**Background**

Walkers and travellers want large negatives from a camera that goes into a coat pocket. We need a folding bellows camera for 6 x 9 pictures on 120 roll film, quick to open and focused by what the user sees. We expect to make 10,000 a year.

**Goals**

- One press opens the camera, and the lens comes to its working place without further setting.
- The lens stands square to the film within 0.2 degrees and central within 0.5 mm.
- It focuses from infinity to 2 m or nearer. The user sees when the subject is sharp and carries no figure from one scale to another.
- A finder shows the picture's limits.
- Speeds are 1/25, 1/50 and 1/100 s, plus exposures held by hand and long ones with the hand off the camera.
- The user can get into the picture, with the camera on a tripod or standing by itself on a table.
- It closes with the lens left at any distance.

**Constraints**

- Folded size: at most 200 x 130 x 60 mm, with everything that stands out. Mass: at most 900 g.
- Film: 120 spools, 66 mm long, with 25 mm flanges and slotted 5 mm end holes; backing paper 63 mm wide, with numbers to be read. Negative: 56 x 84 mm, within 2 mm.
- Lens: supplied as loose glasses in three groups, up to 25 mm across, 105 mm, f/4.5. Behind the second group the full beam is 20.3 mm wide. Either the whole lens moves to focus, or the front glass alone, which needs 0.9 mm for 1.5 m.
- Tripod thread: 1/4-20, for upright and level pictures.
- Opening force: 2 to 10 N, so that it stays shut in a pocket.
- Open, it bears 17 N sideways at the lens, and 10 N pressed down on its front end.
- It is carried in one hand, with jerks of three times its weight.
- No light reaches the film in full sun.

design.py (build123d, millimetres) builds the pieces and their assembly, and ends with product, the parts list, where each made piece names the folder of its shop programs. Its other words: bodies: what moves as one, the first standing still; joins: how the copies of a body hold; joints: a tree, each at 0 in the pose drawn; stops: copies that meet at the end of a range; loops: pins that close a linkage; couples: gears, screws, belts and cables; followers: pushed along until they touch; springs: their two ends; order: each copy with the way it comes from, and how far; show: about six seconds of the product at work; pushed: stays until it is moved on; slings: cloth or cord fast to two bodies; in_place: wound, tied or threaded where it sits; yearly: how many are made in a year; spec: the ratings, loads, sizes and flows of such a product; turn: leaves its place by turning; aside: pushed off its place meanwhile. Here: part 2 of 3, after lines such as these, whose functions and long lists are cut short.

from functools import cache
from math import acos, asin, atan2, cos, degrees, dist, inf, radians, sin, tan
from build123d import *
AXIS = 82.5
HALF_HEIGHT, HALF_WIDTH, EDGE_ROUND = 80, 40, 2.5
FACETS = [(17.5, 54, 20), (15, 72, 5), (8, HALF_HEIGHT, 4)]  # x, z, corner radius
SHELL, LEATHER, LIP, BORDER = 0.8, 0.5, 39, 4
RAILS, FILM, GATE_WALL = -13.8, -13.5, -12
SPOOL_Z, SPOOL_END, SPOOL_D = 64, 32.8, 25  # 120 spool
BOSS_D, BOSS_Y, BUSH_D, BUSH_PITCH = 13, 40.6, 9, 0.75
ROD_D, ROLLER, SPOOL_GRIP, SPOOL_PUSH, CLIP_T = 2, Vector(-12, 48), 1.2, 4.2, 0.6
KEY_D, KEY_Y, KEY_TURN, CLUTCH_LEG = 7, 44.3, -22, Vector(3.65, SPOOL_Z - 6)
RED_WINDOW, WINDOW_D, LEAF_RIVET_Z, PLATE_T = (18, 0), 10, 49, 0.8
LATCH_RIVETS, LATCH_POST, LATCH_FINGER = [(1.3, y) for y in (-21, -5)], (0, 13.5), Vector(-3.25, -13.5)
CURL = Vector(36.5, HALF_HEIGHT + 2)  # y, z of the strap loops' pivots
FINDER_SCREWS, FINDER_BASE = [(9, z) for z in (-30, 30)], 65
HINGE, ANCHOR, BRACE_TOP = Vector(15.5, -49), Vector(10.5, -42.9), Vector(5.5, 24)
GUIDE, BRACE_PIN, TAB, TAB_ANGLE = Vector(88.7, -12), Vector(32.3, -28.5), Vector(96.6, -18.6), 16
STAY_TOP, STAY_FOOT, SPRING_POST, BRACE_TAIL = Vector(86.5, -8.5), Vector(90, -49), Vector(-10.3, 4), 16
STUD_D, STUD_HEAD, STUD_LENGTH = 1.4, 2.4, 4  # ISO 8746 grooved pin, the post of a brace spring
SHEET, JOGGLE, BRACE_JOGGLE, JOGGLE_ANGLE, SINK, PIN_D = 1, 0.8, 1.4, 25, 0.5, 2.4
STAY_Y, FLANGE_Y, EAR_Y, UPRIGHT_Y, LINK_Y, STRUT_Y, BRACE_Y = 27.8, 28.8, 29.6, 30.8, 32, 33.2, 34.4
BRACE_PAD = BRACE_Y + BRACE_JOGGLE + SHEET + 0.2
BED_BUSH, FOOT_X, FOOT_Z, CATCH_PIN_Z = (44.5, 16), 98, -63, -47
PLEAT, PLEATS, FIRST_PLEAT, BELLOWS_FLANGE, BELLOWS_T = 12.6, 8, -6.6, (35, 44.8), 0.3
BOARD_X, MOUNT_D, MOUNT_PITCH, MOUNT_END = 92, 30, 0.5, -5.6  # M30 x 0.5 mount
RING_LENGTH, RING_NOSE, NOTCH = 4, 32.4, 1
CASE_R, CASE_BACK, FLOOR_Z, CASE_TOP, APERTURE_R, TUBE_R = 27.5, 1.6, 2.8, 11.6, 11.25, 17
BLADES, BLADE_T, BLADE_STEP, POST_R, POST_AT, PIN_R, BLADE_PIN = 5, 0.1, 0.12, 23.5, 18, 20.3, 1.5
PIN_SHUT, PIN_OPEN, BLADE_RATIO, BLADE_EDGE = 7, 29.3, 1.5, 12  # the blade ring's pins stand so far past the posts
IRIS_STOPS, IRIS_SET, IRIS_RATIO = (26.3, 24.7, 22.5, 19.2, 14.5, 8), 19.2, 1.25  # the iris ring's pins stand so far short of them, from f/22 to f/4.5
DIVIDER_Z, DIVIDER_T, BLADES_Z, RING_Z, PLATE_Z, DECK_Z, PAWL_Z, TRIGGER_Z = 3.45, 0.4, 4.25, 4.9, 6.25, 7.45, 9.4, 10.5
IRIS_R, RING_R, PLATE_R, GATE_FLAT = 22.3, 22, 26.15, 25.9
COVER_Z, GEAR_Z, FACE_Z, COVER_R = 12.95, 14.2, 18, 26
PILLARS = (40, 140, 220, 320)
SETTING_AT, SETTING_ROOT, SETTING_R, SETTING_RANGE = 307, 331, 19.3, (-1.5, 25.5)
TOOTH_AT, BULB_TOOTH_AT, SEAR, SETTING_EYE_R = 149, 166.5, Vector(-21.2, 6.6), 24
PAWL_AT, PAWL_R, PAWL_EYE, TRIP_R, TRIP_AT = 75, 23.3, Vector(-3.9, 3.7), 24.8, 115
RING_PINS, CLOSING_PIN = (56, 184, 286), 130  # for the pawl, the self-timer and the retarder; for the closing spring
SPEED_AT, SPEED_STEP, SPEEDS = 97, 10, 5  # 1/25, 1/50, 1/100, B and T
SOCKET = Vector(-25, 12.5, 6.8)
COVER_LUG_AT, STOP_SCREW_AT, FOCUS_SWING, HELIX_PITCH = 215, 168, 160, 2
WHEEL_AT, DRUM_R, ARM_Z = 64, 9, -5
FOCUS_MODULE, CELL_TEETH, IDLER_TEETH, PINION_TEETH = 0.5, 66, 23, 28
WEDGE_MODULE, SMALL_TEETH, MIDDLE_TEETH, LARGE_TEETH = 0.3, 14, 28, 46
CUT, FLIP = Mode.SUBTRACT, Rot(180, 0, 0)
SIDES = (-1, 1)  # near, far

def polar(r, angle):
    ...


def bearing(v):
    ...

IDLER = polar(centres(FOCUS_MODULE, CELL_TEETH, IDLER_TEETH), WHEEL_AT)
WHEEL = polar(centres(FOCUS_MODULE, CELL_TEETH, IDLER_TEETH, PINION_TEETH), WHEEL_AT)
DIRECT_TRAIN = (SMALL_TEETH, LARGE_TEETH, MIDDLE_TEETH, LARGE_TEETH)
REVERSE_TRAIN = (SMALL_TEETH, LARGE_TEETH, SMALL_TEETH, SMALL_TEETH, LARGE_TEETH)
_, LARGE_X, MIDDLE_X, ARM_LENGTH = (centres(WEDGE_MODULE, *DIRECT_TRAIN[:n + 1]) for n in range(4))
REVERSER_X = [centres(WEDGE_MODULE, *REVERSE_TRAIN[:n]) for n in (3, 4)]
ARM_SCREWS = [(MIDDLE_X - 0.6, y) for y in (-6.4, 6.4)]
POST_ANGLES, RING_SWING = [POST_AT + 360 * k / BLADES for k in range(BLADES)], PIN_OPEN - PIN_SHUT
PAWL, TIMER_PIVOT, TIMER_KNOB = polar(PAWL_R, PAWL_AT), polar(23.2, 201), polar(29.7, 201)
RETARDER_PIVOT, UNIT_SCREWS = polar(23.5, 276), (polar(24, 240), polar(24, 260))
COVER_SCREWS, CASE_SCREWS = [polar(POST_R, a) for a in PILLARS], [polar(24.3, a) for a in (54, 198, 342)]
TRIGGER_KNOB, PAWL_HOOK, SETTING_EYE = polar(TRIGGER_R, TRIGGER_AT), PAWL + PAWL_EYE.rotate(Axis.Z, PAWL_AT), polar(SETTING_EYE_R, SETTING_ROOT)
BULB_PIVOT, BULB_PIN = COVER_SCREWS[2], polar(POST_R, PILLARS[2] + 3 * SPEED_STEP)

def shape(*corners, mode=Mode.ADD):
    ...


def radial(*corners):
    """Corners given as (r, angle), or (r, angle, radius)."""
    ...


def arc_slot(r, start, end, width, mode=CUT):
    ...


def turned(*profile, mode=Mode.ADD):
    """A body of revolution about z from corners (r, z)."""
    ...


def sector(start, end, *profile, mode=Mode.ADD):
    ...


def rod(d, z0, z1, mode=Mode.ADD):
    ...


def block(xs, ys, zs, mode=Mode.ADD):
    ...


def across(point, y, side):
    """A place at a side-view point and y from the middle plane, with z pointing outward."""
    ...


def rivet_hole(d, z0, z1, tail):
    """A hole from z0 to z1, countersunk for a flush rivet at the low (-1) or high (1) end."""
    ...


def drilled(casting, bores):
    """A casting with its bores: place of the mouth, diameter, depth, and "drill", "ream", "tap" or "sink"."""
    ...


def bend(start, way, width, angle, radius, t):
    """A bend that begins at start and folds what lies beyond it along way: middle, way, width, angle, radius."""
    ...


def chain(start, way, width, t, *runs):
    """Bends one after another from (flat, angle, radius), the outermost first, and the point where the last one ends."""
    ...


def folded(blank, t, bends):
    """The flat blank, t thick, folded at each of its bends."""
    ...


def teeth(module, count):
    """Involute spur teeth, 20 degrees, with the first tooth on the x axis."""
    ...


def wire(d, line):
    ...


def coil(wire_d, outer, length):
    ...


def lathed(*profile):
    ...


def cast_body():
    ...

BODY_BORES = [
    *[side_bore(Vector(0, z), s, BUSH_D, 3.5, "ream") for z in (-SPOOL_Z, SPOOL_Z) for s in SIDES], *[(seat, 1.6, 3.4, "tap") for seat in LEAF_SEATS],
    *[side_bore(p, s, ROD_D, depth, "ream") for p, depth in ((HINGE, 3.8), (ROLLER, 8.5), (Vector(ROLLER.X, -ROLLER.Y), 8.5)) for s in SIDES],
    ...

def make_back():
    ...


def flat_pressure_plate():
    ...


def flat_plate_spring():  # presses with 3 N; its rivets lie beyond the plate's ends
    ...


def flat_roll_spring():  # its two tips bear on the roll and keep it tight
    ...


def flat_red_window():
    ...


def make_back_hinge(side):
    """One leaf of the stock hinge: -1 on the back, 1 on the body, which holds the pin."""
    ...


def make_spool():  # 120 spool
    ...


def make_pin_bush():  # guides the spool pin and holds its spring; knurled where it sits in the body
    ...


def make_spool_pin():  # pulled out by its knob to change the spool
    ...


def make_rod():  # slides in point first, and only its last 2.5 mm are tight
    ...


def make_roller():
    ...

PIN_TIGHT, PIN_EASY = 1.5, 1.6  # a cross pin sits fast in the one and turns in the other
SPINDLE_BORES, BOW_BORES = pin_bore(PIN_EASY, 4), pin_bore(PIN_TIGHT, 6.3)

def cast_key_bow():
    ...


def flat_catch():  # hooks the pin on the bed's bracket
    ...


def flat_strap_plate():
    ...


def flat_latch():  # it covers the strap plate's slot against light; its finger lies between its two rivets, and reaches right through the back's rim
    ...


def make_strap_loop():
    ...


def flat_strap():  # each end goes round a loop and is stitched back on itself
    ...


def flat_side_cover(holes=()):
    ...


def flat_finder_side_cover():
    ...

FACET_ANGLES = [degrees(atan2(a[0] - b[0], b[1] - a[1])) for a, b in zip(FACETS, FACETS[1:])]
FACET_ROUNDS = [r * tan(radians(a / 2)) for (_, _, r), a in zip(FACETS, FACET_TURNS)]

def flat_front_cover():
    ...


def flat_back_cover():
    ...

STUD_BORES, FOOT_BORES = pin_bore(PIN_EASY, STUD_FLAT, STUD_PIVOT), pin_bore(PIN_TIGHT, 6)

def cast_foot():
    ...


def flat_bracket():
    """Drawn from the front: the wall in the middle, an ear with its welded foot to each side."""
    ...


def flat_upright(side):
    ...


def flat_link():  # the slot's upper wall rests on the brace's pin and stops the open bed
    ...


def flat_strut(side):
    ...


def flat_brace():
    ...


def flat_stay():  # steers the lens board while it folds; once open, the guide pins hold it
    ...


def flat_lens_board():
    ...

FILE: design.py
def rivet(head_d, head_h, shoulder_d, shoulder, shank_d, grip):
    """A shoulder rivet as set: the shoulder bears at z = 0, and the tail is spread flush in a countersink."""
    r, top = shank_d / 2, shoulder + head_h
    return lathed((0, -grip), (r + SINK, -grip), (r, SINK - grip), (r, 0), (shoulder_d / 2, 0), (shoulder_d / 2, shoulder), (head_d / 2, shoulder),
                  (head_d / 2, shoulder + 0.35 * head_h), (0.3 * head_d, top, 0.4 * head_d), (0, top))


def make_pivot_rivet():
    return rivet(5.2, 1.2, 3, 1.3, 2, SHEET)

def make_small_rivet():
    return rivet(3.4, 0.7, 2.2, 1.25, 1.5, SHEET)


def make_guide_pin():
    return rivet(4.2, 0.6, PIN_D, STRUT_Y + 0.1 - FLANGE_Y, 2, SHEET)


def make_anchor_rivet():
    return rivet(5, 0.8, 3, BRACE_Y - LINK_Y + 0.1, 2.2, HALF_WIDTH - BRACE_Y)


def make_brace_rivet():
    return rivet(4.5, 0.6, 3, 1.3, 2.2, HALF_WIDTH - BRACE_PAD)


def make_brace_pin():  # passes through strut and link
    shoulder = BRACE_Y - LINK_Y + 0.1
    return lathed((0, -1.6), (1.3, -1.6), (1.9, -1.2), (1.9, -SHEET), (1, -SHEET), (1, 0), (PIN_D / 2, 0), (PIN_D / 2, shoulder),
                  (2.6, shoulder), (2.6, shoulder + 0.3), (2, shoulder + 0.7), (0, shoulder + 0.7))


# ---- Shutter
# The setting ring is cocked against the main spring and caught by the trigger. Once freed, it pulls the blade ring open by its pawl;
# the blades are all but clear of the lens after 19 degrees, the retarder slows the next 3, a post trips the pawl, and the closing spring shuts the blades.
# On B the bulb lever holds the setting ring short of the trip while the trigger is down. On T the speed ring locks the retarder's nose
# in the blade ring's way; the exposure ends when the ring is turned back to B, not at a second press

def blade_swing(pin_angle):
    """How far a shutter blade is swung in when its ring's pin stands at this angle."""
    return BLADE_RATIO * (PIN_OPEN - pin_angle)


def leaf_swing(pin_angle):
    return IRIS_RATIO * (pin_angle - IRIS_STOPS[-1])


def foil(edge, swing, first, last):
    """A blade or leaf, standing open, with its post at the origin. Its cam slot turns it in step with the ring."""
    angles = [first - 0.2 + (last - first + 0.4) * k / 4 for k in (0, 1, 2, 4)]
    *inner, end = [(polar(PIN_R, a) - (POST_R, 0)).rotate(Axis.Z, -swing(a)) for a in angles]
    arc = Edge.make_three_point_arc(*inner)
    cam = Wire([arc, Edge.make_tangent_arc(arc @ 1, arc % 1, end)])
    back = radial((25.9, 8, 8), (26.2, 27.5, 2.5), (22.2, 32, 2), (22.2, 42, 8), (22.6, 64, 4), (19.3, 76, 3), (19.6, 100, 12), (19, 124, 2), (9, 128))
    with BuildPart() as blade:
        with BuildSketch(), Locations((-POST_R, 0)):
            shape((POST_R + 1.8, -1.8, 1.7), *back, (5, 2), (POST_R - 2.5, -1.8, 1))
            Circle(edge, mode=CUT)
            with Locations((POST_R, 0)):
                Circle(BLADE_PIN / 2 + 0.05, mode=CUT)
                SlotArc(cam, BLADE_PIN + 0.1, mode=CUT)
        extrude(amount=BLADE_T)
    return blade.part, BLADE_T, []


def flat_blade():  # opens wider than the lens, so that it is all but clear before the retarder acts
    return foil(BLADE_EDGE, blade_swing, PIN_SHUT, PIN_OPEN)


def flat_iris_leaf():
    return foil(APERTURE_R, leaf_swing, IRIS_STOPS[-1], IRIS_STOPS[0])


def flat_divider():  # two lie back to back between the case and the plate: the pins of each ring end in the slots of one, on the face of the other
    with BuildPart() as divider:
        with BuildSketch():
            Circle(GATE_FLAT)
            Circle(APERTURE_R, mode=CUT)
            with PolarLocations(POST_R, BLADES):
                Circle(0.85, mode=CUT)
            for a in POST_ANGLES:
                arc_slot(PIN_R, a - POST_AT + PIN_SHUT, a - POST_AT + PIN_OPEN, 1.9)
            for screw in (p.rotate(Axis.Z, -POST_AT) for p in CASE_SCREWS):
                SlotCenterPoint(screw * 1.1, screw, 1.8, mode=CUT)
        extrude(amount=DIVIDER_T)
    return divider.part, DIVIDER_T, []


GLASS_R, SOCKET_SEAT = 12.5, Location(SOCKET, (-90, 0, 0))
REAR_SEAT, SCREW_SEATS = 1.4, (CASE_BACK, CASE_BACK, 0.6)  # the last screw's head stands out into the lens board
CASE_BORES = [(Pos(p.X, p.Y, z) * FLIP, 1.7, DIVIDER_Z - z, "drill") for p, z in zip(CASE_SCREWS, SCREW_SEATS)]


def lever_notches():
    """Where the trigger, the setting ring's arm and the self-timer's lever pass through the case's wall, which stops them."""
    with BuildPart() as notches:
        for start, end, z in ((148.5, 162.5, TRIGGER_Z - 0.2), (SETTING_AT + SETTING_RANGE[0] - 3.9, SETTING_ROOT + SETTING_RANGE[1] + 3.8, TRIGGER_Z - 0.2), (193.6, 205, PAWL_Z - 0.2)):
            sector(start, end, (25, z), (29, z), (29, CASE_TOP), (25, CASE_TOP))
    return notches.part


def cast_shutter_case():
    r = MOUNT_D / 2
    with BuildPart() as case:
        turned((GLASS_R + 0.02, MOUNT_END), (r - 0.3, MOUNT_END), (r, MOUNT_END + 0.3), (r, -2), (r - 0.4, -2), (r - 0.4, -1), (r, -1), (r, 0), (TUBE_R, 0), (TUBE_R, CASE_BACK), (CASE_R - 0.2, CASE_BACK, 0.8),
               (CASE_R, CASE_TOP), (26.35, CASE_TOP), (26.1, FLOOR_Z), (APERTURE_R, FLOOR_Z), (APERTURE_R, REAR_SEAT), (GLASS_R + 0.02, REAR_SEAT))
        with BuildSketch(Plane.XY.offset(CASE_TOP)):
            arc_slot(CASE_R - 0.35, SPEED_AT - 3, SPEED_AT + SPEED_STEP * (SPEEDS - 0.6), 1.4, Mode.ADD)
        extrude(amount=5.5 - CASE_TOP, taper=1)
        with PolarLocations(CASE_R + 0.6, SPEEDS, SPEED_AT, SPEED_STEP * SPEEDS):  # speed scale
            block((-0.6, 0), (-0.25, 0.25), (5, 8), CUT)
        with PolarLocations(POST_R, BLADES, POST_AT):
            rod(BLADE_PIN, FLOOR_Z, PLATE_Z - 0.5)
        with Locations(CASE_SCREWS):
            rod(3.1, FLOOR_Z, DIVIDER_Z)
        with Locations(CASE_SCREWS[-1]):
            rod(3.4, SCREW_SEATS[-1], CASE_BACK)
        with BuildSketch():
            for a in POST_ANGLES:
                arc_slot(PIN_R, a - IRIS_STOPS[0] + 0.4, a - IRIS_STOPS[-1] - 0.4, 1.8, Mode.ADD)
        extrude(amount=FLOOR_Z, mode=CUT)
        add(lever_notches(), mode=CUT)
        with Locations(SOCKET_SEAT):
            rod(3, -9, 2, CUT)
            rod(4.4, 0, 2, CUT)
            rod(5.4, 2, 6, CUT)
    return case.part


def make_retaining_ring():  # its nose passes through the bellows and bears on the lens board
    shoulder = RING_LENGTH - BELLOWS_T
    with BuildPart() as ring:
        turned((MOUNT_D / 2, 0), (17, 0), (17.4, 0.4), (17.4, shoulder), (RING_NOSE / 2, shoulder), (RING_NOSE / 2, RING_LENGTH), (MOUNT_D / 2, RING_LENGTH))
        block((-18, 18), (-NOTCH, NOTCH), (0, NOTCH), CUT)
    return ring.part


def make_iris_ring():
    with BuildPart() as ring:
        turned((TUBE_R + 0.06, 0), (IRIS_R, 0), (IRIS_R, 1), (TUBE_R + 0.06, 1))
        with PolarLocations(PIN_R, BLADES, POST_AT - IRIS_SET):
            rod(BLADE_PIN, 1, DIVIDER_Z - 0.25)
        block((-3, 3), (-29.6, -20.5), (-0.6, 1))
        for z, half, t in ((1, 3, 1.6), (FACE_Z + 0.5, 0.6, 1)):  # pointer
            with BuildSketch(Plane.XY.offset(z)), Locations((0, -28.8)):
                Rectangle(2 * half, t)
        loft()
    return ring.part


RING_BORE, RING_T, RING_PIN_D, RETARDER_PIN_ROOT = TUBE_R + 0.06, PLATE_Z - RING_Z - 0.1, 1.6, 2.2


def make_blade_ring():  # hardened, for the blows of pawl and retarder on its pins; runs between the plate and, on the tips of its five pins, the rear divider
    under_levers = PAWL_Z - RING_Z - 0.15
    with BuildPart() as ring:
        turned((RING_BORE, 0), (RING_R, 0), (RING_R, RING_T), (RING_BORE, RING_T))
        with PolarLocations(PIN_R, BLADES, POST_AT + PIN_SHUT):
            rod(BLADE_PIN, DIVIDER_Z + DIVIDER_T + 0.02 - RING_Z, 0)
        with Locations([polar(PIN_R, a) for a in RING_PINS]):
            rod(RING_PIN_D, RING_T, TRIGGER_Z - RING_Z - 0.2)
        with Locations(polar(PIN_R, RING_PINS[2])):
            turned((0, RING_T), (RETARDER_PIN_ROOT / 2, RING_T), (RING_PIN_D / 2, under_levers), (0, under_levers))
        with Locations(polar(PIN_R, CLOSING_PIN)):
            rod(RING_PIN_D, RING_T, under_levers)
        fillet(ring.edges().filter_by_position(Axis.Z, RING_T - 0.01, RING_T + 0.01).filter_by(lambda e: e.radius < RETARDER_PIN_ROOT), 0.1)
    return ring.part


HELIX_R, HELIX_Z, HELIX_TOP, RELIEF, SPIGOT_R = 15, 7.6, 14, 1.5, 11.5  # M30 x 2
CELL_FLOOR = HELIX_Z - RELIEF


def cast_mechanism_plate():
    with BuildPart() as plate:
        turned((SPIGOT_R, RING_Z), (TUBE_R, RING_Z), (TUBE_R, PLATE_Z), (PLATE_R, PLATE_Z), (PLATE_R, DECK_Z), (17.8, DECK_Z), (17.75, TRIGGER_Z - 0.05), (TUBE_R, TRIGGER_Z - 0.05),
               (TUBE_R - 0.06, HELIX_TOP), (HELIX_R, HELIX_TOP), (HELIX_R, HELIX_Z), (HELIX_R + 0.2, HELIX_Z), (HELIX_R + 0.2, CELL_FLOOR), (SPIGOT_R, CELL_FLOOR))
        sector(46, 73, (17.5, DECK_Z), (19.25, DECK_Z), (19.2, TRIGGER_Z - 0.05), (17.5, TRIGGER_Z - 0.05))  # track for the pawl's hook
        sector(76, 142, (TUBE_R + 0.05, DECK_Z), (18, DECK_Z), (18, TRIGGER_Z - 0.05), (TUBE_R, TRIGGER_Z - 0.05), mode=CUT)  # room for the closing spring
        with BuildSketch(Plane.XY.offset(PLATE_Z)):
            for a in (*RING_PINS, CLOSING_PIN):
                arc_slot(PIN_R, a + 0.5, a + RING_SWING, (RETARDER_PIN_ROOT if a == RING_PINS[2] else RING_PIN_D) + 0.35, Mode.ADD)
        extrude(amount=DECK_Z - PLATE_Z, mode=CUT)
        sector(149, 178, (22.7, PLATE_Z), (27, PLATE_Z), (27, DECK_Z), (22.7, DECK_Z), mode=CUT)
        block((GATE_FLAT, 27), (-5, 5), (PLATE_Z, DECK_Z), CUT)
        with Locations(polar(TRIP_R, TRIP_AT)):
            rod(1.5, DECK_Z, TRIGGER_Z - 0.2)
        with Locations(SEAR):
            turned((0, PLATE_Z), (1.3, PLATE_Z), (1.25, TRIGGER_Z - 0.05), (0.95, TRIGGER_Z - 0.05), (0.95, TRIGGER_Z + SHEET), (0, TRIGGER_Z + SHEET))
        with Locations(UNIT_SCREWS):
            rod(3.2, RING_Z + 0.1, PLATE_Z)
        with Locations(COVER_SCREWS):
            turned((0, DECK_Z), (1.7, DECK_Z), (1.6, COVER_Z), (0, COVER_Z))
        with Locations(CASE_SCREWS):
            turned((0, BLADES_Z), (1.55, BLADES_Z), (1.6, PLATE_Z), (0, PLATE_Z))
    return plate.part


PLATE_BORES = [(Pos(p.X, p.Y, top), 1.6, top - bottom, "tap") for points, bottom, top in (
    (COVER_SCREWS, PLATE_Z, COVER_Z), (CASE_SCREWS, BLADES_Z, DECK_Z), (UNIT_SCREWS, RING_Z + 0.1, DECK_Z)) for p in points]


def flat_setting_ring():  # its arm lies on the far side
    way = polar(1, SETTING_AT)
    with BuildPart() as ring:
        with BuildSketch():
            Circle(SETTING_R)
            SlotCenterPoint(polar(16, SETTING_ROOT), polar(25.6, SETTING_ROOT), 3.6)
            arc_slot(26.4, SETTING_AT, SETTING_ROOT, 2, Mode.ADD)  # cranked, to pass the stay as the camera folds
            SlotCenterPoint(way * 29.4, way * 31.4, 3.6)
            SlotCenterPoint(PAWL / 2, PAWL, 4.6)
            for a in (TOOTH_AT, BULB_TOOTH_AT):
                shape(*radial((18.8, a + 1), (20.2, a - 0.4), (20.2, a - 3, 2), (18.8, a - 11)))
            Circle(TUBE_R + 0.1, mode=CUT)
            with Locations(SETTING_EYE):
                Circle(0.6, mode=CUT)
        extrude(amount=SHEET)
        with Locations(PAWL):
            rivet_hole(1.5, 0, SHEET, 1)
    return ring.part, SHEET, [bend(way * CASE_R, way, 4.5, 90, 1.5, SHEET)]


def flat_trigger():  # its nose props the setting ring's tooth, square to the pivot, and its tail holds the bulb lever out
    lug = bend((-1.6, -2.4), (-1, 0), 2.1, -90, 1.5, SHEET)  # the cable release and the trigger spring press here
    with BuildPart() as trigger:
        with BuildSketch():
            with Locations(-SEAR):
                SlotCenterPoint((SEAR + TRIGGER_KNOB) / 2, TRIGGER_KNOB, 3.2)
                shape(*radial((19.45, TOOTH_AT + 0.45), (21, TOOTH_AT - 0.95, 0.4), (23.6, TOOTH_AT + 8), (21, TOOTH_AT + 13), (20.45, TOOTH_AT + 9), (19.45, TOOTH_AT + 3, 0.5)))
                with Locations(TRIGGER_KNOB):
                    Circle(2.1)
                    Circle(0.75, mode=CUT)
            shape((0, -1.4), (-7.4, -1.4, 0.5), (-7.4, -3.4, 0.5), (-1.45, -3.4, 0.3), (-3.1, -7.4, 0.6), (-1.7, -7.5, 0.6), (0, -3, 3), (1.2, -1.2))
            Circle(1.8)
            Circle(1, mode=CUT)
        extrude(amount=SHEET)
    return trigger.part, SHEET, [lug]

def flat_pawl():  # x points away from the lens axis; the hook's face is square to the pivot, and the tail's 20 degree ramp meets the trip post
    with BuildPart() as pawl:
        with BuildSketch():
            shape((-5.4, -7.15), (-3.6, -8.25), (-2.1, -4.2, 6), (-2.05, 2.7, 0.8), (-4.9, 2.7, 0.9), (-4.9, 4.8, 0.9), (-1.8, 5, 0.8), (-1.8, 7, 2), (-3.7, 10.2, 0.5), (-2.7, 11.2, 0.6),
                  (1.1, 6.5, 10), (2.3, 3.2, 4), (2.3, -1, 3), (-1.4, -9.4, 2), (-4.5, -11, 0.3))
            Circle(1.15, mode=CUT)
            with Locations(PAWL_EYE):
                Circle(0.4, mode=CUT)
        extrude(amount=0.8)
    return pawl.part, 0.8, []

def flat_bulb_lever():  # its pallet drops before the setting ring's second tooth when the trigger's tail and the speed ring both let it
    t = 0.8
    with BuildPart() as lever:
        with BuildSketch():
            with Locations(-BULB_PIVOT):
                shape(*radial((21.6, 220), (21.6, 199), (20.4, 191), (20.4, 187.3), (23.2, 184.9, 0.4)), (-24.05, -1.7, 0.4), (-24.05, 0.9, 0.5), (-25.5, 0.9, 0.5),
                      *radial((25.9, 190, 4), (24.8, 207), (25.4, 220)))
                SlotCenterPoint((BULB_PIVOT + BULB_PIN) / 2, BULB_PIN, 3.2)
                with Locations(BULB_PIN):
                    Circle(PIN_TIGHT / 2, mode=CUT)
            Circle(2.6)
            Circle(1.7, mode=CUT)
        extrude(amount=t)
    return lever.part, t, []


def make_trigger_knob():
    return lathed((0, -1.4), (1.2, -1.4), (1.2, -SHEET), (0.75, -SHEET), (0.75, 0), (1.4, 0), (1.4, 5), (2.7, 5.6), (2.7, 7.2), (1.7, 7.6), (1.2, 7.6), (1.2, 8.4, 0.5), (0, 8.4))


def make_timer_knob():  # knurled
    return lathed((0, -1.2), (1.2, -1.2), (1.2, -0.8), (0.75, -0.8), (0.75, 0), (1.5, 0), (1.5, 2.3), (2, 2.8), (2, 6.1), (1.6, 6.5), (0, 6.5))


def make_socket():
    return lathed((1.25, -5), (1.3, -5), (1.48, -4.2), (1.48, 0), (2.1, 0), (2.1, 2), (2.6, 2.2), (2.6, 3), (1.5, 3), (1.5, 1.3), (1.25, 1.3), (1.25, 0.55), (1, 0.4), (1, -5))


def flat_speed_ring():
    t, way = 0.8, polar(1, SPEED_AT)
    travel = SPEED_STEP * (SPEEDS - 1)
    bends, end = chain(way * 27.8, way, 5, t, (0, -90, t), (4.4, 90, t))
    with BuildPart() as ring:
        with BuildSketch():
            Circle(CASE_R)
            SlotCenterPoint(end / 2, end + way * 0.8, 4)
            Circle(TUBE_R + 0.08, mode=CUT)
            for a in PILLARS:
                arc_slot(POST_R, a - travel + 0.3, a - 0.3, 3.5)
            arc_slot(POST_R - 0.15, PILLARS[2], bearing(BULB_PIN) + 360.5, 1.9)  # holds the bulb lever out at the timed speeds
            shape(*radial((20.7, 312, 0.5), (20.75, 307.5), (21.3, 298.5), (21.7, 288.5, 2), (20.7, 271, 2), (20.7, 266.5, 0.5), (22.1, 266.5, 0.5), (22.1, 270, 1),
                          (23.8, 277.5, 2), (23.8, 312)), mode=CUT)  # cam that draws the retarder's nose back, and locks it on T
        extrude(amount=t)
    return ring.part, t, bends


def make_escapement(start, end, screw, pivot):
    """The fixed part of a clockwork unit: retarder or self-timer."""
    with BuildPart() as unit:
        sector(start, end, (18.2, 0), (26, 0), (26, 1.8), (18.2, 1.8))
        sector(RING_PINS[1], RING_PINS[1] + RING_SWING + 4, (18, 0), (21.4, 0), (21.4, 2), (18, 2), mode=CUT)
        with Locations(BULB_PIVOT):
            rod(3.8, 0, 2, CUT)
        with Locations(screw):
            rod(1.7, 0, 2, CUT)
        with Locations(pivot):
            turned((0, 1.8), (0.7, 1.8), (0.7, 2.8), (1.2, 2.8), (1.2, 3), (0, 3))
    return unit.part


def make_timer_lever():  # wound up, it rests on the unit's detent; the freed blade ring's pin presses on its tail, which starts it, and is held until it has run down
    with BuildPart() as lever:
        with BuildSketch():
            SlotCenterPoint((TIMER_PIVOT + TIMER_KNOB) / 2, TIMER_KNOB, 3.6)
            shape(*radial((21.5, 201), (21.4, 186.2), (22.45, 186), (23.5, 186.2), (24.6, 199)))
            with Locations(TIMER_PIVOT, TIMER_KNOB):
                Circle(0.75, mode=CUT)
        extrude(amount=0.8)
    return lever.part


def make_retarder_lever():  # a pin on the blade ring pushes its nose aside while the blades stand open
    with BuildPart() as lever:
        with BuildSketch():
            shape(*radial((22.1, 272.5, 1), (22.2, 302.5), (19.5, 311.4), (19.6, 313.2), (23.2, 313.2, 1), (24.9, 291, 10), (25, 273, 1)))
            with Locations(RETARDER_PIVOT):
                Circle(0.75, mode=CUT)
        extrude(amount=0.8)
        with Locations(polar(21.4, 309)):  # runs in the speed ring's cam
            rod(1.2, 0.8, CASE_TOP + 0.7 - PAWL_Z)
    return lever.part


# ---- Lens and focusing

HOUSING_Z, GEAR_FLOOR = 1.4, GEAR_Z - 0.1


def cast_gear_housing():
    with BuildPart() as barrel:
        with Locations(WHEEL):
            turned((0, -1), (3, -1), (3, HOUSING_Z), (7.6, HOUSING_Z), (7.9, 14.5), (DRUM_R - 0.1, 14.5), (DRUM_R, FACE_Z), (0, FACE_Z))
            with Locations(polar(5.3, 180)):  # stops the wedge arm
                rod(2.2, 0.2, HOUSING_Z)
        turned((0, -2), (28.3, -2), (28, 12.5), (0, 12.5), mode=CUT)
    with BuildPart() as cover:
        turned((0, COVER_Z), (25.2, COVER_Z), (25.2, 12.5), (COVER_R - 0.1, 12.5), (COVER_R, FACE_Z), (0, FACE_Z))
        add(barrel.part)
        with BuildSketch(Plane.XY.offset(FACE_Z)):
            SlotCenterPoint((IDLER + WHEEL) / 2, WHEEL, 15)
        extrude(amount=12.5 - FACE_Z, taper=1)
        rod(41.2, 12, COVER_Z, CUT)
        rod(2 * TUBE_R + 0.2, 12, FACE_Z, CUT)
        with Locations(Location(polar(COVER_R, COVER_LUG_AT), (0, 0, COVER_LUG_AT))):
            block((-1, 0.9), (-3, 3), (15.2, FACE_Z))
        for point, r, floor in ((Vector(), 21, GEAR_FLOOR), (IDLER, 6.5, GEAR_FLOOR), (WHEEL, 7.7, 15.6), (WHEEL, 5.2, 3)):
            with Locations(point):
                turned((0, floor), (r, floor), (r + 0.025 * (FACE_Z - floor), FACE_Z), (0, FACE_Z), mode=CUT)
        with Locations(IDLER):
            rod(2.9, GEAR_Z - 0.3, FACE_Z - 0.8)
    return cover.part


HOUSING_BORES = [(Pos(WHEEL.X, WHEEL.Y, 3), ROD_D + 0.1, 4, "ream"), *[(Pos(p.X, p.Y, FACE_Z), 1.7, FACE_Z - COVER_Z, "drill") for p in COVER_SCREWS]]
BARREL_R, STOP_WALL, STOP_Z, METRES = 17.4, 1.8, 20.8, (1.5, 2, 3, 5, 10, inf)


def make_scale_plate():
    with BuildPart() as plate:
        turned((BARREL_R + 0.2, 0), (COVER_R, 0), (COVER_R, 1.3), (25, 1.3), (24.9, 1), (18.7, 1), (18.6, 1.3), (BARREL_R + 0.2, 1.3))
        with BuildSketch():
            SlotCenterPoint((IDLER + WHEEL) / 2, WHEEL, 15)
            with Locations(WHEEL):
                Circle(DRUM_R)
            Circle(24, mode=CUT)
        extrude(amount=1)
        with Locations([polar(19.2, a) for a in (STOP_SCREW_AT - 6.8, STOP_SCREW_AT + FOCUS_SWING + 6.8)]):  # stops of the front cell
            rod(2, 1, 3.9)
        with Locations([Location(polar(23.9, 270 + IRIS_SET - a), (0, 0, 270 + IRIS_SET - a)) for a in IRIS_STOPS]):  # aperture scale
            block((-0.9, 0.9), (-0.15, 0.15), (0.8, 1), CUT)
        with Locations([Location(polar(21, a), (0, 0, a)) for a in (STOP_SCREW_AT + FOCUS_SWING * METRES[0] / m for m in METRES)]):  # distance scale
            block((-0.7, 0.7), (-0.15, 0.15), (0.8, 1), CUT)
        with Locations(WHEEL):
            rod(ROD_D + 0.2, 0, 2, CUT)
        with Locations(COVER_SCREWS):
            rod(1.7, 0, 1, CUT)
    return plate.part


# A 105 mm f/4.5 lens of four glasses, focused on the film; the front glass moves out by 0.9 mm for 1.5 m.
GLASSES = {  # diameter, z of the rear vertex, thickness, rear and front radius (negative if hollow)
    "Front glass": (2 * GLASS_R, 16.4, 5, 91, 27.5), "Middle glass": (22, 12.4, 1.5, -24.5, -47.5), "Rear glass": (2 * GLASS_R, -8.15, 8.5, 34, -78)}
FRONT_SEAT, MIDDLE_SEAT, CELL_GEAR_Z, CELL_GEAR, SEAT_R = 18.8, 9.8, 15.6, 1.5, BARREL_R - STOP_WALL
CELL_FRONT, BARREL_FRONT, RIM_Z, RIM_LENGTH = 22.6, 23.8, 22.2, 2.3  # the rim passes over the folding bed at any focus
CELL_PROFILE = [(GLASS_R + 0.02, HELIX_Z), (HELIX_R - 1.2, HELIX_Z), (HELIX_R, HELIX_Z + 0.35), (HELIX_R, CELL_GEAR_Z - RELIEF), (HELIX_R - 1.35, CELL_GEAR_Z - RELIEF), (HELIX_R - 1.35, CELL_GEAR_Z),
                (SEAT_R - 0.03, CELL_GEAR_Z), (SEAT_R - 0.03, CELL_FRONT), (14.3, CELL_FRONT), (11.7, FRONT_SEAT + 0.8), (11.7, FRONT_SEAT), (GLASS_R + 0.02, FRONT_SEAT)]
STOP_SEAT = Location(Plane(polar(BARREL_R, STOP_SCREW_AT) + (0, 0, STOP_Z), z_dir=polar(1, STOP_SCREW_AT)))
STOP_BORES = [(STOP_SEAT, 1.6, STOP_WALL + 0.1, "tap")]


def make_front_cell():
    with BuildPart() as cell:
        turned(*CELL_PROFILE)
        with BuildSketch(Plane.XY.offset(CELL_GEAR_Z)):
            teeth(FOCUS_MODULE, CELL_TEETH)
            Circle(SEAT_R - 1, mode=CUT)
        extrude(amount=CELL_GEAR)
    return cell.part


def make_middle_cell():  # its spigot centres it in the plate, and its outside guides the front cell
    return lathed((10.5, RING_Z), (SPIGOT_R - 0.02, RING_Z), (SPIGOT_R - 0.02, CELL_FLOOR), (GLASS_R, CELL_FLOOR), (GLASS_R, 15), (GLASS_R - 0.3, 15.3),
                  (11.02, 15.3), (11.02, MIDDLE_SEAT), (10.5, MIDDLE_SEAT))


def make_stop_ring():  # turned on the cell until infinity is sharp at the stop, and locked there by the stop screw's tip
    return drilled(lathed((SEAT_R, FACE_Z + 0.2), (BARREL_R, FACE_Z + 0.2), (BARREL_R, BARREL_FRONT), (16.6, BARREL_FRONT),
                          (14.6, CELL_FRONT + 0.4), (14.6, CELL_FRONT), (SEAT_R, CELL_FRONT)), STOP_BORES)


def make_lens_rim():  # knurled
    seat = BARREL_FRONT - RIM_Z
    return lathed((BARREL_R - 0.04, 0), (18.7, 0), (19, 0.3), (19, RIM_LENGTH - 0.5), (18.5, RIM_LENGTH), (16.9, RIM_LENGTH), (16.9, seat), (BARREL_R - 0.04, seat))


def glass(d, thick, rear=inf, front=inf):
    """A lens with its rear vertex at z = 0; rear and front are the radii of its faces, negative if hollow."""
    sag = lambda r: r * (1 - cos(asin(d / 2 / r))) if r != inf else 0
    low, high = sag(rear), thick - sag(front)
    with BuildPart() as lens:
        with BuildSketch(Plane.XZ):
            with BuildLine():
                Line((d / 2, low), (d / 2, high))
                for vertex, edge in ((0, low), (thick, high)):
                    TangentArc((0, vertex), (d / 2, edge), tangent=(1, 0)) if edge != vertex else Line((0, edge), (d / 2, edge))
                Line((0, 0), (0, thick))
            make_face()
        revolve(axis=Axis.Z)
    return lens.part


def gear(module, count, width, bore, hub=None):
    with BuildPart() as wheel:
        with BuildSketch():
            teeth(module, count)
        extrude(amount=width)
        if hub:
            rod(hub[0], width, width + hub[1])
        rod(bore, 0, width + 2, CUT)
    return wheel.part


GEARS = {  # module, teeth, width, bore, hub
    "Idler": (FOCUS_MODULE, IDLER_TEETH, 3.7, 3), "Focus pinion": (FOCUS_MODULE, PINION_TEETH, 2.1, 2),
    "Small pinion": (WEDGE_MODULE, SMALL_TEETH, 1.3, 2), "Middle gear": (WEDGE_MODULE, MIDDLE_TEETH, 1.3, 2),
    "Large gear": (WEDGE_MODULE, LARGE_TEETH, 2.7, 2), "Wedge sleeve": (WEDGE_MODULE, LARGE_TEETH, 1.3, 8, (9.9, 1))}
WHEEL_Z, CLIP_Z = FACE_Z + 1, ARM_Z - 0.9


def make_focus_shaft():
    r = ROD_D / 2 + 0.01
    return lathed((0, CLIP_Z - 0.9), (r, CLIP_Z - 0.9), (r, CLIP_Z), (0.75, CLIP_Z), (0.75, CLIP_Z + 0.45), (r, CLIP_Z + 0.45), (r, WHEEL_Z + 2.8), (0, WHEEL_Z + 2.8))


def make_focus_wheel():  # knurled
    return lathed((ROD_D / 2, 0), (3, 0), (3, 0.45), (10.3, 0.45), (10.6, 0.75), (10.6, 2.2), (9.9, 2.7), (7.1, 2.7), (7.1, 1.5), (ROD_D / 2, 1.5))


CAP_BORES = [(Pos(s * 3, 0, 1.3), 1.5, 1.3, "drill") for s in SIDES]


def make_wheel_cap():
    with BuildPart() as cap:
        turned((ROD_D / 2, 0), (7, 0), (7, 1), (6.4, 1.3), (ROD_D / 2, 1.3))
    return drilled(cap.part, CAP_BORES)


# ---- Rangefinder
# The focus shaft turns two 0.73 degree wedges against each other through the gears in the swing-out arm, from 57 degrees before their
# neutral place to 57 past it. That shifts one image by 2.46 degrees from infinity to 1.5 m. The focus pinion is pressed on in a jig, with
# lens and wedges at infinity. The two front windows are wedges too: on the finished camera they are turned until the images of a far
# mark meet, in distance and in height, and are then cemented.

ARM_HALF, ARM_FLOOR, ARM_LID = 8.5, ARM_Z + 0.9, -1.2
ARM_WALLS = (3, ARM_LENGTH - 3)
ARM_BORES, LID_BORES = [(Pos(0, 0, ARM_Z) * FLIP, ROD_D + 0.1, ARM_FLOOR - ARM_Z, "ream")], [(Pos(*p, 0), 1.6, -ARM_FLOOR, "tap") for p in ARM_SCREWS]


def cast_wedge_arm():
    with BuildPart() as arm:
        turned((0, ARM_Z), (DRUM_R, ARM_Z), (DRUM_R - 0.1, HOUSING_Z - 0.2), (7.65, HOUSING_Z - 0.2), (7.5, ARM_FLOOR), (0, ARM_FLOOR))
        with Locations((ARM_LENGTH, 0)):
            turned((0, ARM_Z), (ARM_HALF, ARM_Z), (ARM_HALF - 0.05, ARM_LID), (7.45, ARM_LID), (7.4, ARM_FLOOR), (0, ARM_FLOOR))
        with BuildSketch(Plane.XZ):
            shape((ARM_WALLS[0], ARM_FLOOR), (ARM_WALLS[1], ARM_FLOOR), (ARM_WALLS[1] + 0.15, 2), (ARM_WALLS[0] - 0.15, 2))
        extrude(amount=DRUM_R, both=True, mode=CUT)
        block((0, ARM_LENGTH), (-ARM_HALF, ARM_HALF), (ARM_Z, ARM_FLOOR))
        for x, top in ((LARGE_X, ARM_LID - 0.1), (MIDDLE_X, ARM_FLOOR + 1.3)):
            with Locations((x, 0)):
                rod(1.9, ARM_FLOOR, top)
        for point, d in (((ARM_LENGTH, 0), 10), *[(p, 1.7) for p in ARM_SCREWS]):
            with Locations(point):
                rod(d, ARM_Z, ARM_FLOOR, CUT)
    return arm.part


def cast_arm_lid():
    with BuildPart() as lid:
        block((ARM_WALLS[0] + 0.1, ARM_LENGTH), (-ARM_HALF, ARM_HALF), (ARM_LID, 0))
        rod(14.8, ARM_LID, HOUSING_Z)
        for s in SIDES:
            block((ARM_WALLS[0] + 0.1, ARM_WALLS[1] - 0.1), (s * 7.5, s * ARM_HALF), (ARM_FLOOR, ARM_LID))
        with Locations((ARM_LENGTH, 0)):
            turned((0, ARM_LID), (ARM_HALF, ARM_LID), (ARM_HALF, 0.3), (7.5, 1), (6.2, 1), (5.8, 1.5), (0, 1.5))
            turned((0, ARM_LID), (5, ARM_LID), (5, -0.2), (3.8, -0.2), (4.6, 1.5), (0, 1.5), mode=CUT)
        with Locations([(x, 0) for x in REVERSER_X]):
            rod(1.9, ARM_LID - 1.3, ARM_LID)
        with Locations(ARM_SCREWS):
            rod(3.4, ARM_FLOOR, ARM_LID)
        rod(6.1, ARM_LID, HOUSING_Z, CUT)
        with BuildSketch(Plane.XY.offset(0.1)):
            arc_slot(5.3, 1, 179, 2.4, Mode.ADD)
        extrude(amount=2, mode=CUT)
    return lid.part


FINDER_Y, FINDER_X, FINDER_TOP, FINDER_FOOT = HALF_WIDTH + LEATHER + 0.3, (-15, 5.5), 55.5, 2.3
SIGHT_Y = WHEEL.X + ARM_LENGTH
FINDER_HALF, FINDER_MIDDLE = (FINDER_X[1] - FINDER_X[0]) / 2, sum(FINDER_X) / 2
VIEW_Y, VIEW_Z, VIEW_D, VIEW_TOP, VIEW_FRAME = 71, -20, 14, 80.5, (11.4, 7.6)  # a reversed Galilean finder, set out and down to look past the open bed and the wedge arm
FINDER_PORTS = [  # front or rear, y, z, diameter
    (1, SIGHT_Y, WHEEL.Y, 7), (1, SIGHT_Y, WHEEL.Y - FINDER_BASE, 7), (-1, SIGHT_Y, WHEEL.Y - FINDER_BASE, 6), (1, VIEW_Y, VIEW_Z, VIEW_D), (-1, VIEW_Y, VIEW_Z, 6)]


def finder_box(z, length, top, inset):
    with BuildPart() as box:
        with BuildSketch(Plane.XZ.offset(-FINDER_Y)), Locations((FINDER_MIDDLE, z)):
            RectangleRounded(2 * (FINDER_HALF - inset), length - 2 * inset, 4 - inset)
        extrude(amount=FINDER_Y + inset - top, taper=1.5)
        fillet(box.faces().sort_by(Axis.Y)[-1].edges(), 2 - inset)
    return box.part


def cast_finder_housing():
    with BuildPart() as housing:
        for inset, mode in ((0, Mode.ADD), (1.5, CUT)):
            add([finder_box(WHEEL.Y - FINDER_BASE / 2, FINDER_BASE + 18, FINDER_TOP, inset), finder_box(VIEW_Z, VIEW_D + 10, VIEW_TOP, inset)], mode=mode)
        with Locations([across(Vector(p), FINDER_Y, 1) for p in FINDER_SCREWS]):
            top = HALF_WIDTH + FINDER_FOOT - FINDER_Y
            block((-4.2, 0), (-2.8, 2.8), (0, top))
            rod(5.6, HALF_WIDTH - FINDER_Y, top)  # stands on the metal, through the leather
        for z in (-33, 25):  # seats of the prism, to both sides of the finder's opening
            block((FINDER_MIDDLE - 5, FINDER_MIDDLE + 5), (SIGHT_Y + 4.5, FINDER_TOP - 1), (z - 1, z + 1))
    return housing.part


FINDER_BORES = [*[(Location((FINDER_X[way > 0], y, z), (0, 90 * way, 0)), d, 3, "drill") for way, y, z, d in FINDER_PORTS],
                *[(across(Vector(p), HALF_WIDTH + FINDER_FOOT, 1), 2.2, FINDER_FOOT, "drill") for p in FINDER_SCREWS]]


def flat_finder_mask():
    t = 0.3
    with BuildPart() as mask:
        with BuildSketch():
            Circle(VIEW_D / 2 - 0.05)
            RectangleRounded(*VIEW_FRAME, 1.5, mode=CUT)
        extrude(amount=t)
    return mask.part, t, []


def make_prism():  # slanted at its upper end and square at its lower one, with a half-silvered face inside the latter
    with BuildPart() as prism:
        with BuildSketch(Plane.XZ):
            shape((-4.5, -4.5), (-4.5, -FINDER_BASE - 4.5), (4.5, -FINDER_BASE - 4.5), (4.5, 4.5))
        extrude(amount=4.5, both=True)
    return prism.part


# ---- Springs and standard parts

SPRINGS = {  # wire, outer diameter, fitted length, free length, active coils, ends
    "Spool spring": (0.4, 6.2, 7, 11.5, 3, "closed"), "Button spring": (0.4, 5.8, 3.95, 7.7, 2, "closed"), "Lock spring": (0.35, 2.4, 10.5, 8.5, 17, "hooks"),
    "Brace spring": (0.45, 2.5, 29.5, 21.5, 45, "hooks"), "Closing spring": (0.2, 1.9, 14.2, 5, 22, "hooks"), "Main spring": (0.35, 2.9, 25.2, 10.9, 27, "hooks")}
TORSION_SPRINGS = {  # wire, coil radius, pitch, whole turns, the legs as (length, slope), degrees of preload
    "Opening spring": (0.7, 1.45, 0.75, 20, ((12, 178.4), (8, 359.3)), 110),  # on the recess's floor and on the bed
    "Trigger spring": (0.5, 1.65, 0.55, 3, ((6.1, 285), (4.7, 255)), 30),  # on the plate's tube and on the trigger's lug
    "Bulb spring": (0.3, 2, 0.45, 2, ((4, 135), (12.2, 338.8)), 40)}  # on the case's wall and on the bulb lever's pin
OPENER_Y = 26.4


def winding(name):
    """A torsion spring's degrees of coil, and the root and tip of each leg."""
    _, r, pitch, turns, legs, _ = TORSION_SPRINGS[name]
    angle = 360 * turns + (legs[1][1] - legs[0][1] + 180) % 360
    roots = [polar(r, slope - 90 * s) + (0, 0, s * pitch * angle / 720) for s, (_, slope) in zip(SIDES, legs)]
    return angle, [(root, root + polar(*leg)) for root, leg in zip(roots, legs)]


def torsion_spring(name):
    (d, r, *_), legs = TORSION_SPRINGS[name], winding(name)[1]
    half = legs[1][0].Z + d / 2 + 0.02
    with BuildPart() as piece:
        add(coil(d + 0.04, 2 * r + d + 0.04, 2 * half).translate((0, 0, -half)))
        for leg in legs:
            wire(d, Wire([Edge.make_line(*leg)]))
    return piece.part


def spring(name):
    return coil(*SPRINGS[name][:3])


@cache
def screw(d, length):
    head = d + (0.9 if d < 2 else 1)
    with BuildPart() as piece:
        turned((0, -length), (d / 2 - 0.2, -length), (d / 2, 0.2 - length), (d / 2, 0), (head / 2, 0), (head / 2, 0.9, 0.3), (0, 0.9))
        block((-2, 2), (-0.2, 0.2), (0.45, 1), CUT)
    return piece.part


def locating_screw():  # ISO 4762 M1.6 x 6
    with BuildPart() as piece:
        turned((0, -6), (0.6, -6), (0.8, -5.8), (0.8, 0), (1.5, 0), (1.5, 1.45), (1.35, 1.6), (0, 1.6))
        with BuildSketch(Plane.XY.offset(1.6)):
            RegularPolygon(0.75, 6, major_radius=False)
        extrude(amount=-0.9, mode=CUT)
    return piece.part

def bush_nut():  # thin panel nut M9 x 0.75
    with BuildPart() as nut:
        with BuildSketch():
            RegularPolygon(5.5, 6, major_radius=False)
            Circle(BUSH_D / 2, mode=CUT)
        extrude(amount=2)
    return nut.part


def driven_pin(length, bore=0):  # a grooved pin over its ridges, or with a bore a spring pin, which bears gently on thin zinc
    r = PIN_TIGHT / 2 + 0.02
    return lathed((bore / 2, 0), (0.6, 0), (r, 0.25), (r, length - 0.25), (0.6, length), (bore / 2, length))


def spring_post():
    r = STUD_D / 2 + 0.01
    return lathed((0, -STUD_LENGTH), (r - 0.2, -STUD_LENGTH), (r, 0.4 - STUD_LENGTH), (r, 0), (STUD_HEAD / 2, 0), (STUD_HEAD / 2, 0.2), (0.7, 0.8, 0.9), (0, 0.8))

def washer(bore, outside, t):
    return lathed((bore / 2, 0), (outside / 2, 0), (outside / 2, t), (bore / 2, t))


def e_clip(groove, outside, t):
    with BuildPart() as clip:
        add(washer(groove, outside, t))
        block((0, outside), (-0.4 * groove, 0.4 * groove), (0, t), CUT)
    return clip.part


def solid_rivet(grip):
    return lathed((0, -grip - 1.2), (0.6, -grip - 1.2), (1.75, -grip), (1, -grip), (1, 0), (1.75, 0), (0.6, 1.2), (0, 1.2))


# ---- Die castings, with their bores

def make_body(): return drilled(cast_body(), BODY_BORES)
def make_key_bow(): return drilled(cast_key_bow(), BOW_BORES)
def make_foot(): return drilled(cast_foot(), FOOT_BORES)
def make_shutter_case(): return drilled(cast_shutter_case(), CASE_BORES)
def make_mechanism_plate(): return drilled(cast_mechanism_plate(), PLATE_BORES)
def make_gear_housing(): return drilled(cast_gear_housing(), HOUSING_BORES)
def make_wedge_arm(): return drilled(cast_wedge_arm(), ARM_BORES)
def make_arm_lid(): return drilled(cast_arm_lid(), LID_BORES)
def make_finder_housing(): return drilled(cast_finder_housing(), FINDER_BORES)


# ---- Sheet pieces, folded from their blanks

def make_pressure_plate(): return folded(*flat_pressure_plate())
def make_plate_spring(): return folded(*flat_plate_spring())
def make_roll_spring(): return folded(*flat_roll_spring())
def make_red_window(): return folded(*flat_red_window())
def make_catch(): return folded(*flat_catch())
def make_strap_plate(): return folded(*flat_strap_plate())
def make_latch(): return folded(*flat_latch())
def make_strap(): return folded(*flat_strap())
def make_side_cover(): return folded(*flat_side_cover())
def make_finder_side_cover(): return folded(*flat_finder_side_cover())
def make_front_cover(): return folded(*flat_front_cover())
def make_back_cover(): return folded(*flat_back_cover())
def make_bracket(): return folded(*flat_bracket())
def make_upright(side): return folded(*flat_upright(side))
def make_link(): return folded(*flat_link())
def make_strut(side): return folded(*flat_strut(side))
def make_brace(): return folded(*flat_brace())
def make_stay(): return folded(*flat_stay())
def make_lens_board(): return folded(*flat_lens_board())
def make_blade(): return folded(*flat_blade())
def make_iris_leaf(): return folded(*flat_iris_leaf())
def make_divider(): return folded(*flat_divider())
def make_trigger(): return folded(*flat_trigger())
def make_setting_ring(): return folded(*flat_setting_ring())
def make_pawl(): return folded(*flat_pawl())
def make_bulb_lever(): return folded(*flat_bulb_lever())
def make_speed_ring(): return folded(*flat_speed_ring())
def make_finder_mask(): return folded(*flat_finder_mask())


# ---- Places

CENTRE = Pos(0, 0, AXIS)
FORWARD, SIDEWAYS, UP = [1, 0, 0], [0, -1, 0], [0, 0, 1]


def outward(point, y, side):
    return CENTRE * across(Vector(point), y, side)


def layer(point, y, side, t=SHEET):
    """A piece drawn in side view, with its inner face y from the middle plane."""
    return outward(point, y if side < 0 else -y - t, -1)


def facing(x, y=0, z=0):
    """A piece drawn from the front."""
    return CENTRE * Location(Plane.YZ.offset(x)) * Pos(y, z)


def lens(z, point=(0, 0), turn=0):
    return facing(BOARD_X + z, *tuple(point)[:2]) * Rot(0, 0, turn)


def between(start, end):
    return Location(Plane(start, z_dir=Vector(end) - Vector(start)))


def phases(counts, way):
    """How far each gear of a straight row is turned to mesh with the one before it."""
    turns = [0]
    for driver, driven in zip(counts, counts[1:]):
        turns.append(way + 180 + 180 / driven - (turns[-1] - way) * driver / driven)
    return turns


def stretched(a, b, gap_a, length):
    """The ends of a spring that starts gap_a from a and points at b."""
    way = (b.position - a.position).normalized()
    return [list(a.position + way * n) for n in (gap_a, gap_a + length)]


KEY = outward((0, SPOOL_Z), KEY_Y, -1) * Rot(0, 0, KEY_TURN)
FRONT_FACET = Pos(FACETS[0][0], 0, FACETS[0][1]) * Rot(0, -FACET_ANGLES[0], 0) * Location(Plane.YZ) * Pos(0, FACET_ROUNDS[0])
FOOT = CENTRE * Location(Plane((FOOT_X, 0, FOOT_Z), x_dir=(0, 0, -1), z_dir=FORWARD))
TAIL = BRACE_TOP + (BRACE_TOP - BRACE_PIN).normalized() * BRACE_TAIL
BRACE_SPRINGS = [stretched(outward(SPRING_POST, BRACE_PAD - 1.4, s), outward(TAIL, BRACE_PAD - 1.4, s), STUD_HEAD / 2, SPRINGS["Brace spring"][2]) for s in SIDES]
LATCH_SPRING = stretched(CENTRE * Pos(*LATCH_POST, CURL.Y + 0.4), CENTRE * Pos(0, 0, CURL.Y + 0.4), 1.7, SPRINGS["Lock spring"][2])
MAIN_SPRING = stretched(lens(PAWL_Z - 0.45, COVER_SCREWS[0]), lens(PAWL_Z - 0.45, SETTING_EYE), 1.7, SPRINGS["Main spring"][2])
CLOSING_SPRING = stretched(lens(PAWL_Z - 0.98, polar(PIN_R, CLOSING_PIN)), lens(PAWL_Z - 0.98, PAWL_HOOK), 0.8, SPRINGS["Closing spring"][2])
OPENERS, TRIGGER_SPRING, BULB_SPRING = [outward(HINGE, s * OPENER_Y, -1) for s in SIDES], lens(DECK_Z + 1.22, SEAR), lens(DECK_Z + 2.47, BULB_PIVOT)
FOCUS_PHASES = phases((CELL_TEETH, IDLER_TEETH, PINION_TEETH), WHEEL_AT)
DIRECT_PHASES, REVERSE_PHASES = phases(DIRECT_TRAIN, 0), phases(REVERSE_TRAIN, 0)
LOW_GEARS, HIGH_GEARS = ARM_FLOOR + 0.1, ARM_FLOOR + 1.5
BLADE_PLACES = [lens(BLADES_Z + 0.03 + BLADE_STEP * k, polar(POST_R, a), a + blade_swing(PIN_SHUT)) for k, a in enumerate(POST_ANGLES)]
LEAF_PLACES = [lens(FLOOR_Z + 0.03 + BLADE_T + BLADE_STEP * k, polar(POST_R, a), a - leaf_swing(IRIS_SET)) * FLIP for k, a in enumerate(POST_ANGLES)]


def in_arm(x, z, turn=0, y=0):
    return lens(z, WHEEL + (x, y), turn)


def port(way, y, z, depth):
    """A glass in a port of the finder, with its inner face this far from the housing's middle."""
    return CENTRE * Location((FINDER_MIDDLE, y, z), (0, 90 * way, 0)) * Pos(0, 0, depth)


if __name__ == "__main__":
    side_cover, front_cover, hinge_rod, roller, spool, spool_pin = make_side_cover(), make_front_cover(), make_rod(), make_roller(), make_spool(), make_spool_pin()
    loop, link, brace, blade, pivot_rivet, small_rivet = make_strap_loop(), make_link(), make_brace(), make_blade(), make_pivot_rivet(), make_small_rivet()
    guide_pin, brace_pin, anchor_rivet, brace_rivet = make_guide_pin(), make_brace_pin(), make_anchor_rivet(), make_brace_rivet()
    pin_bush, roll_spring, iris_leaf, divider = make_pin_bush(), make_roll_spring(), make_iris_leaf(), make_divider()
    spool_spring, button_spring, lock_spring, brace_spring, closing_spring, main_spring = map(spring, SPRINGS)
    opening_spring, trigger_spring, bulb_spring = map(torsion_spring, TORSION_SPRINGS)
    front_glass, middle_glass, rear_glass = (Pos(0, 0, z) * glass(d, *form) for d, z, *form in GLASSES.values())
    idler, focus_pinion, small_pinion, middle_gear, large_gear, sleeve = (gear(*g) for g in GEARS.values())
    short_pin, cross_pin, leaf_rivet, pin_clip, friction_washer = driven_pin(4), driven_pin(12, 0.9), solid_rivet(SHELL + 0.25), e_clip(3.2, 7, CLIP_T), washer(34.4, 40, 0.5)
    wedge, window = glass(7.95, 1.2), glass(6.95, 1.2)
    assembly = Compound(children=[
        CENTRE * make_body(),  # Body-1
        CENTRE * make_back(),  # Back-1
        CENTRE * Pos(0, 0, 1.25 - AXIS) * make_back_hinge(1),  # Body hinge leaf-1
        CENTRE * Pos(0, 0, 1.25 - AXIS) * make_back_hinge(-1),  # Back hinge leaf-1
        facing(RAILS - PLATE_T) * make_pressure_plate(),  # Pressure plate-1
        facing(RAILS - PLATE_T - 0.25) * make_plate_spring(),  # Plate spring-1
        *[facing(SHELL + 0.25 - FACETS[0][0], 0, s * LEAF_RIVET_Z) * leaf_rivet for s in SIDES],  # Spring rivet
        facing(SHELL - FACETS[0][0], *RED_WINDOW) * make_red_window(),  # Red window-1
        *[layer((0, 0), HALF_WIDTH, s, LEATHER) * Rot(0, 0, a) * side_cover for s, a in ((-1, 0), (-1, 180), (1, 180))],  # Side cover
        layer((0, 0), HALF_WIDTH, 1, LEATHER) * make_finder_side_cover(),  # Finder side cover-1
        *[CENTRE * Rot(a, 0, 0) * FRONT_FACET * front_cover for a in (0, 180)],  # Front cover
        Rot(0, 0, 180) * facing(FACETS[0][0]) * make_back_cover(),  # Back cover-1
        *[outward(p, 0, 1) * hinge_rod for p in (HINGE, ROLLER, (ROLLER.X, -ROLLER.Y))],  # Rod
        *[outward((ROLLER.X, s * ROLLER.Y), 0, 1) * roller for s in (1, -1)],  # Roller
        *[outward((0, s * SPOOL_Z), 0, -1) * Rot(0, 0, KEY_TURN) * spool for s in (1, -1)],  # Spool
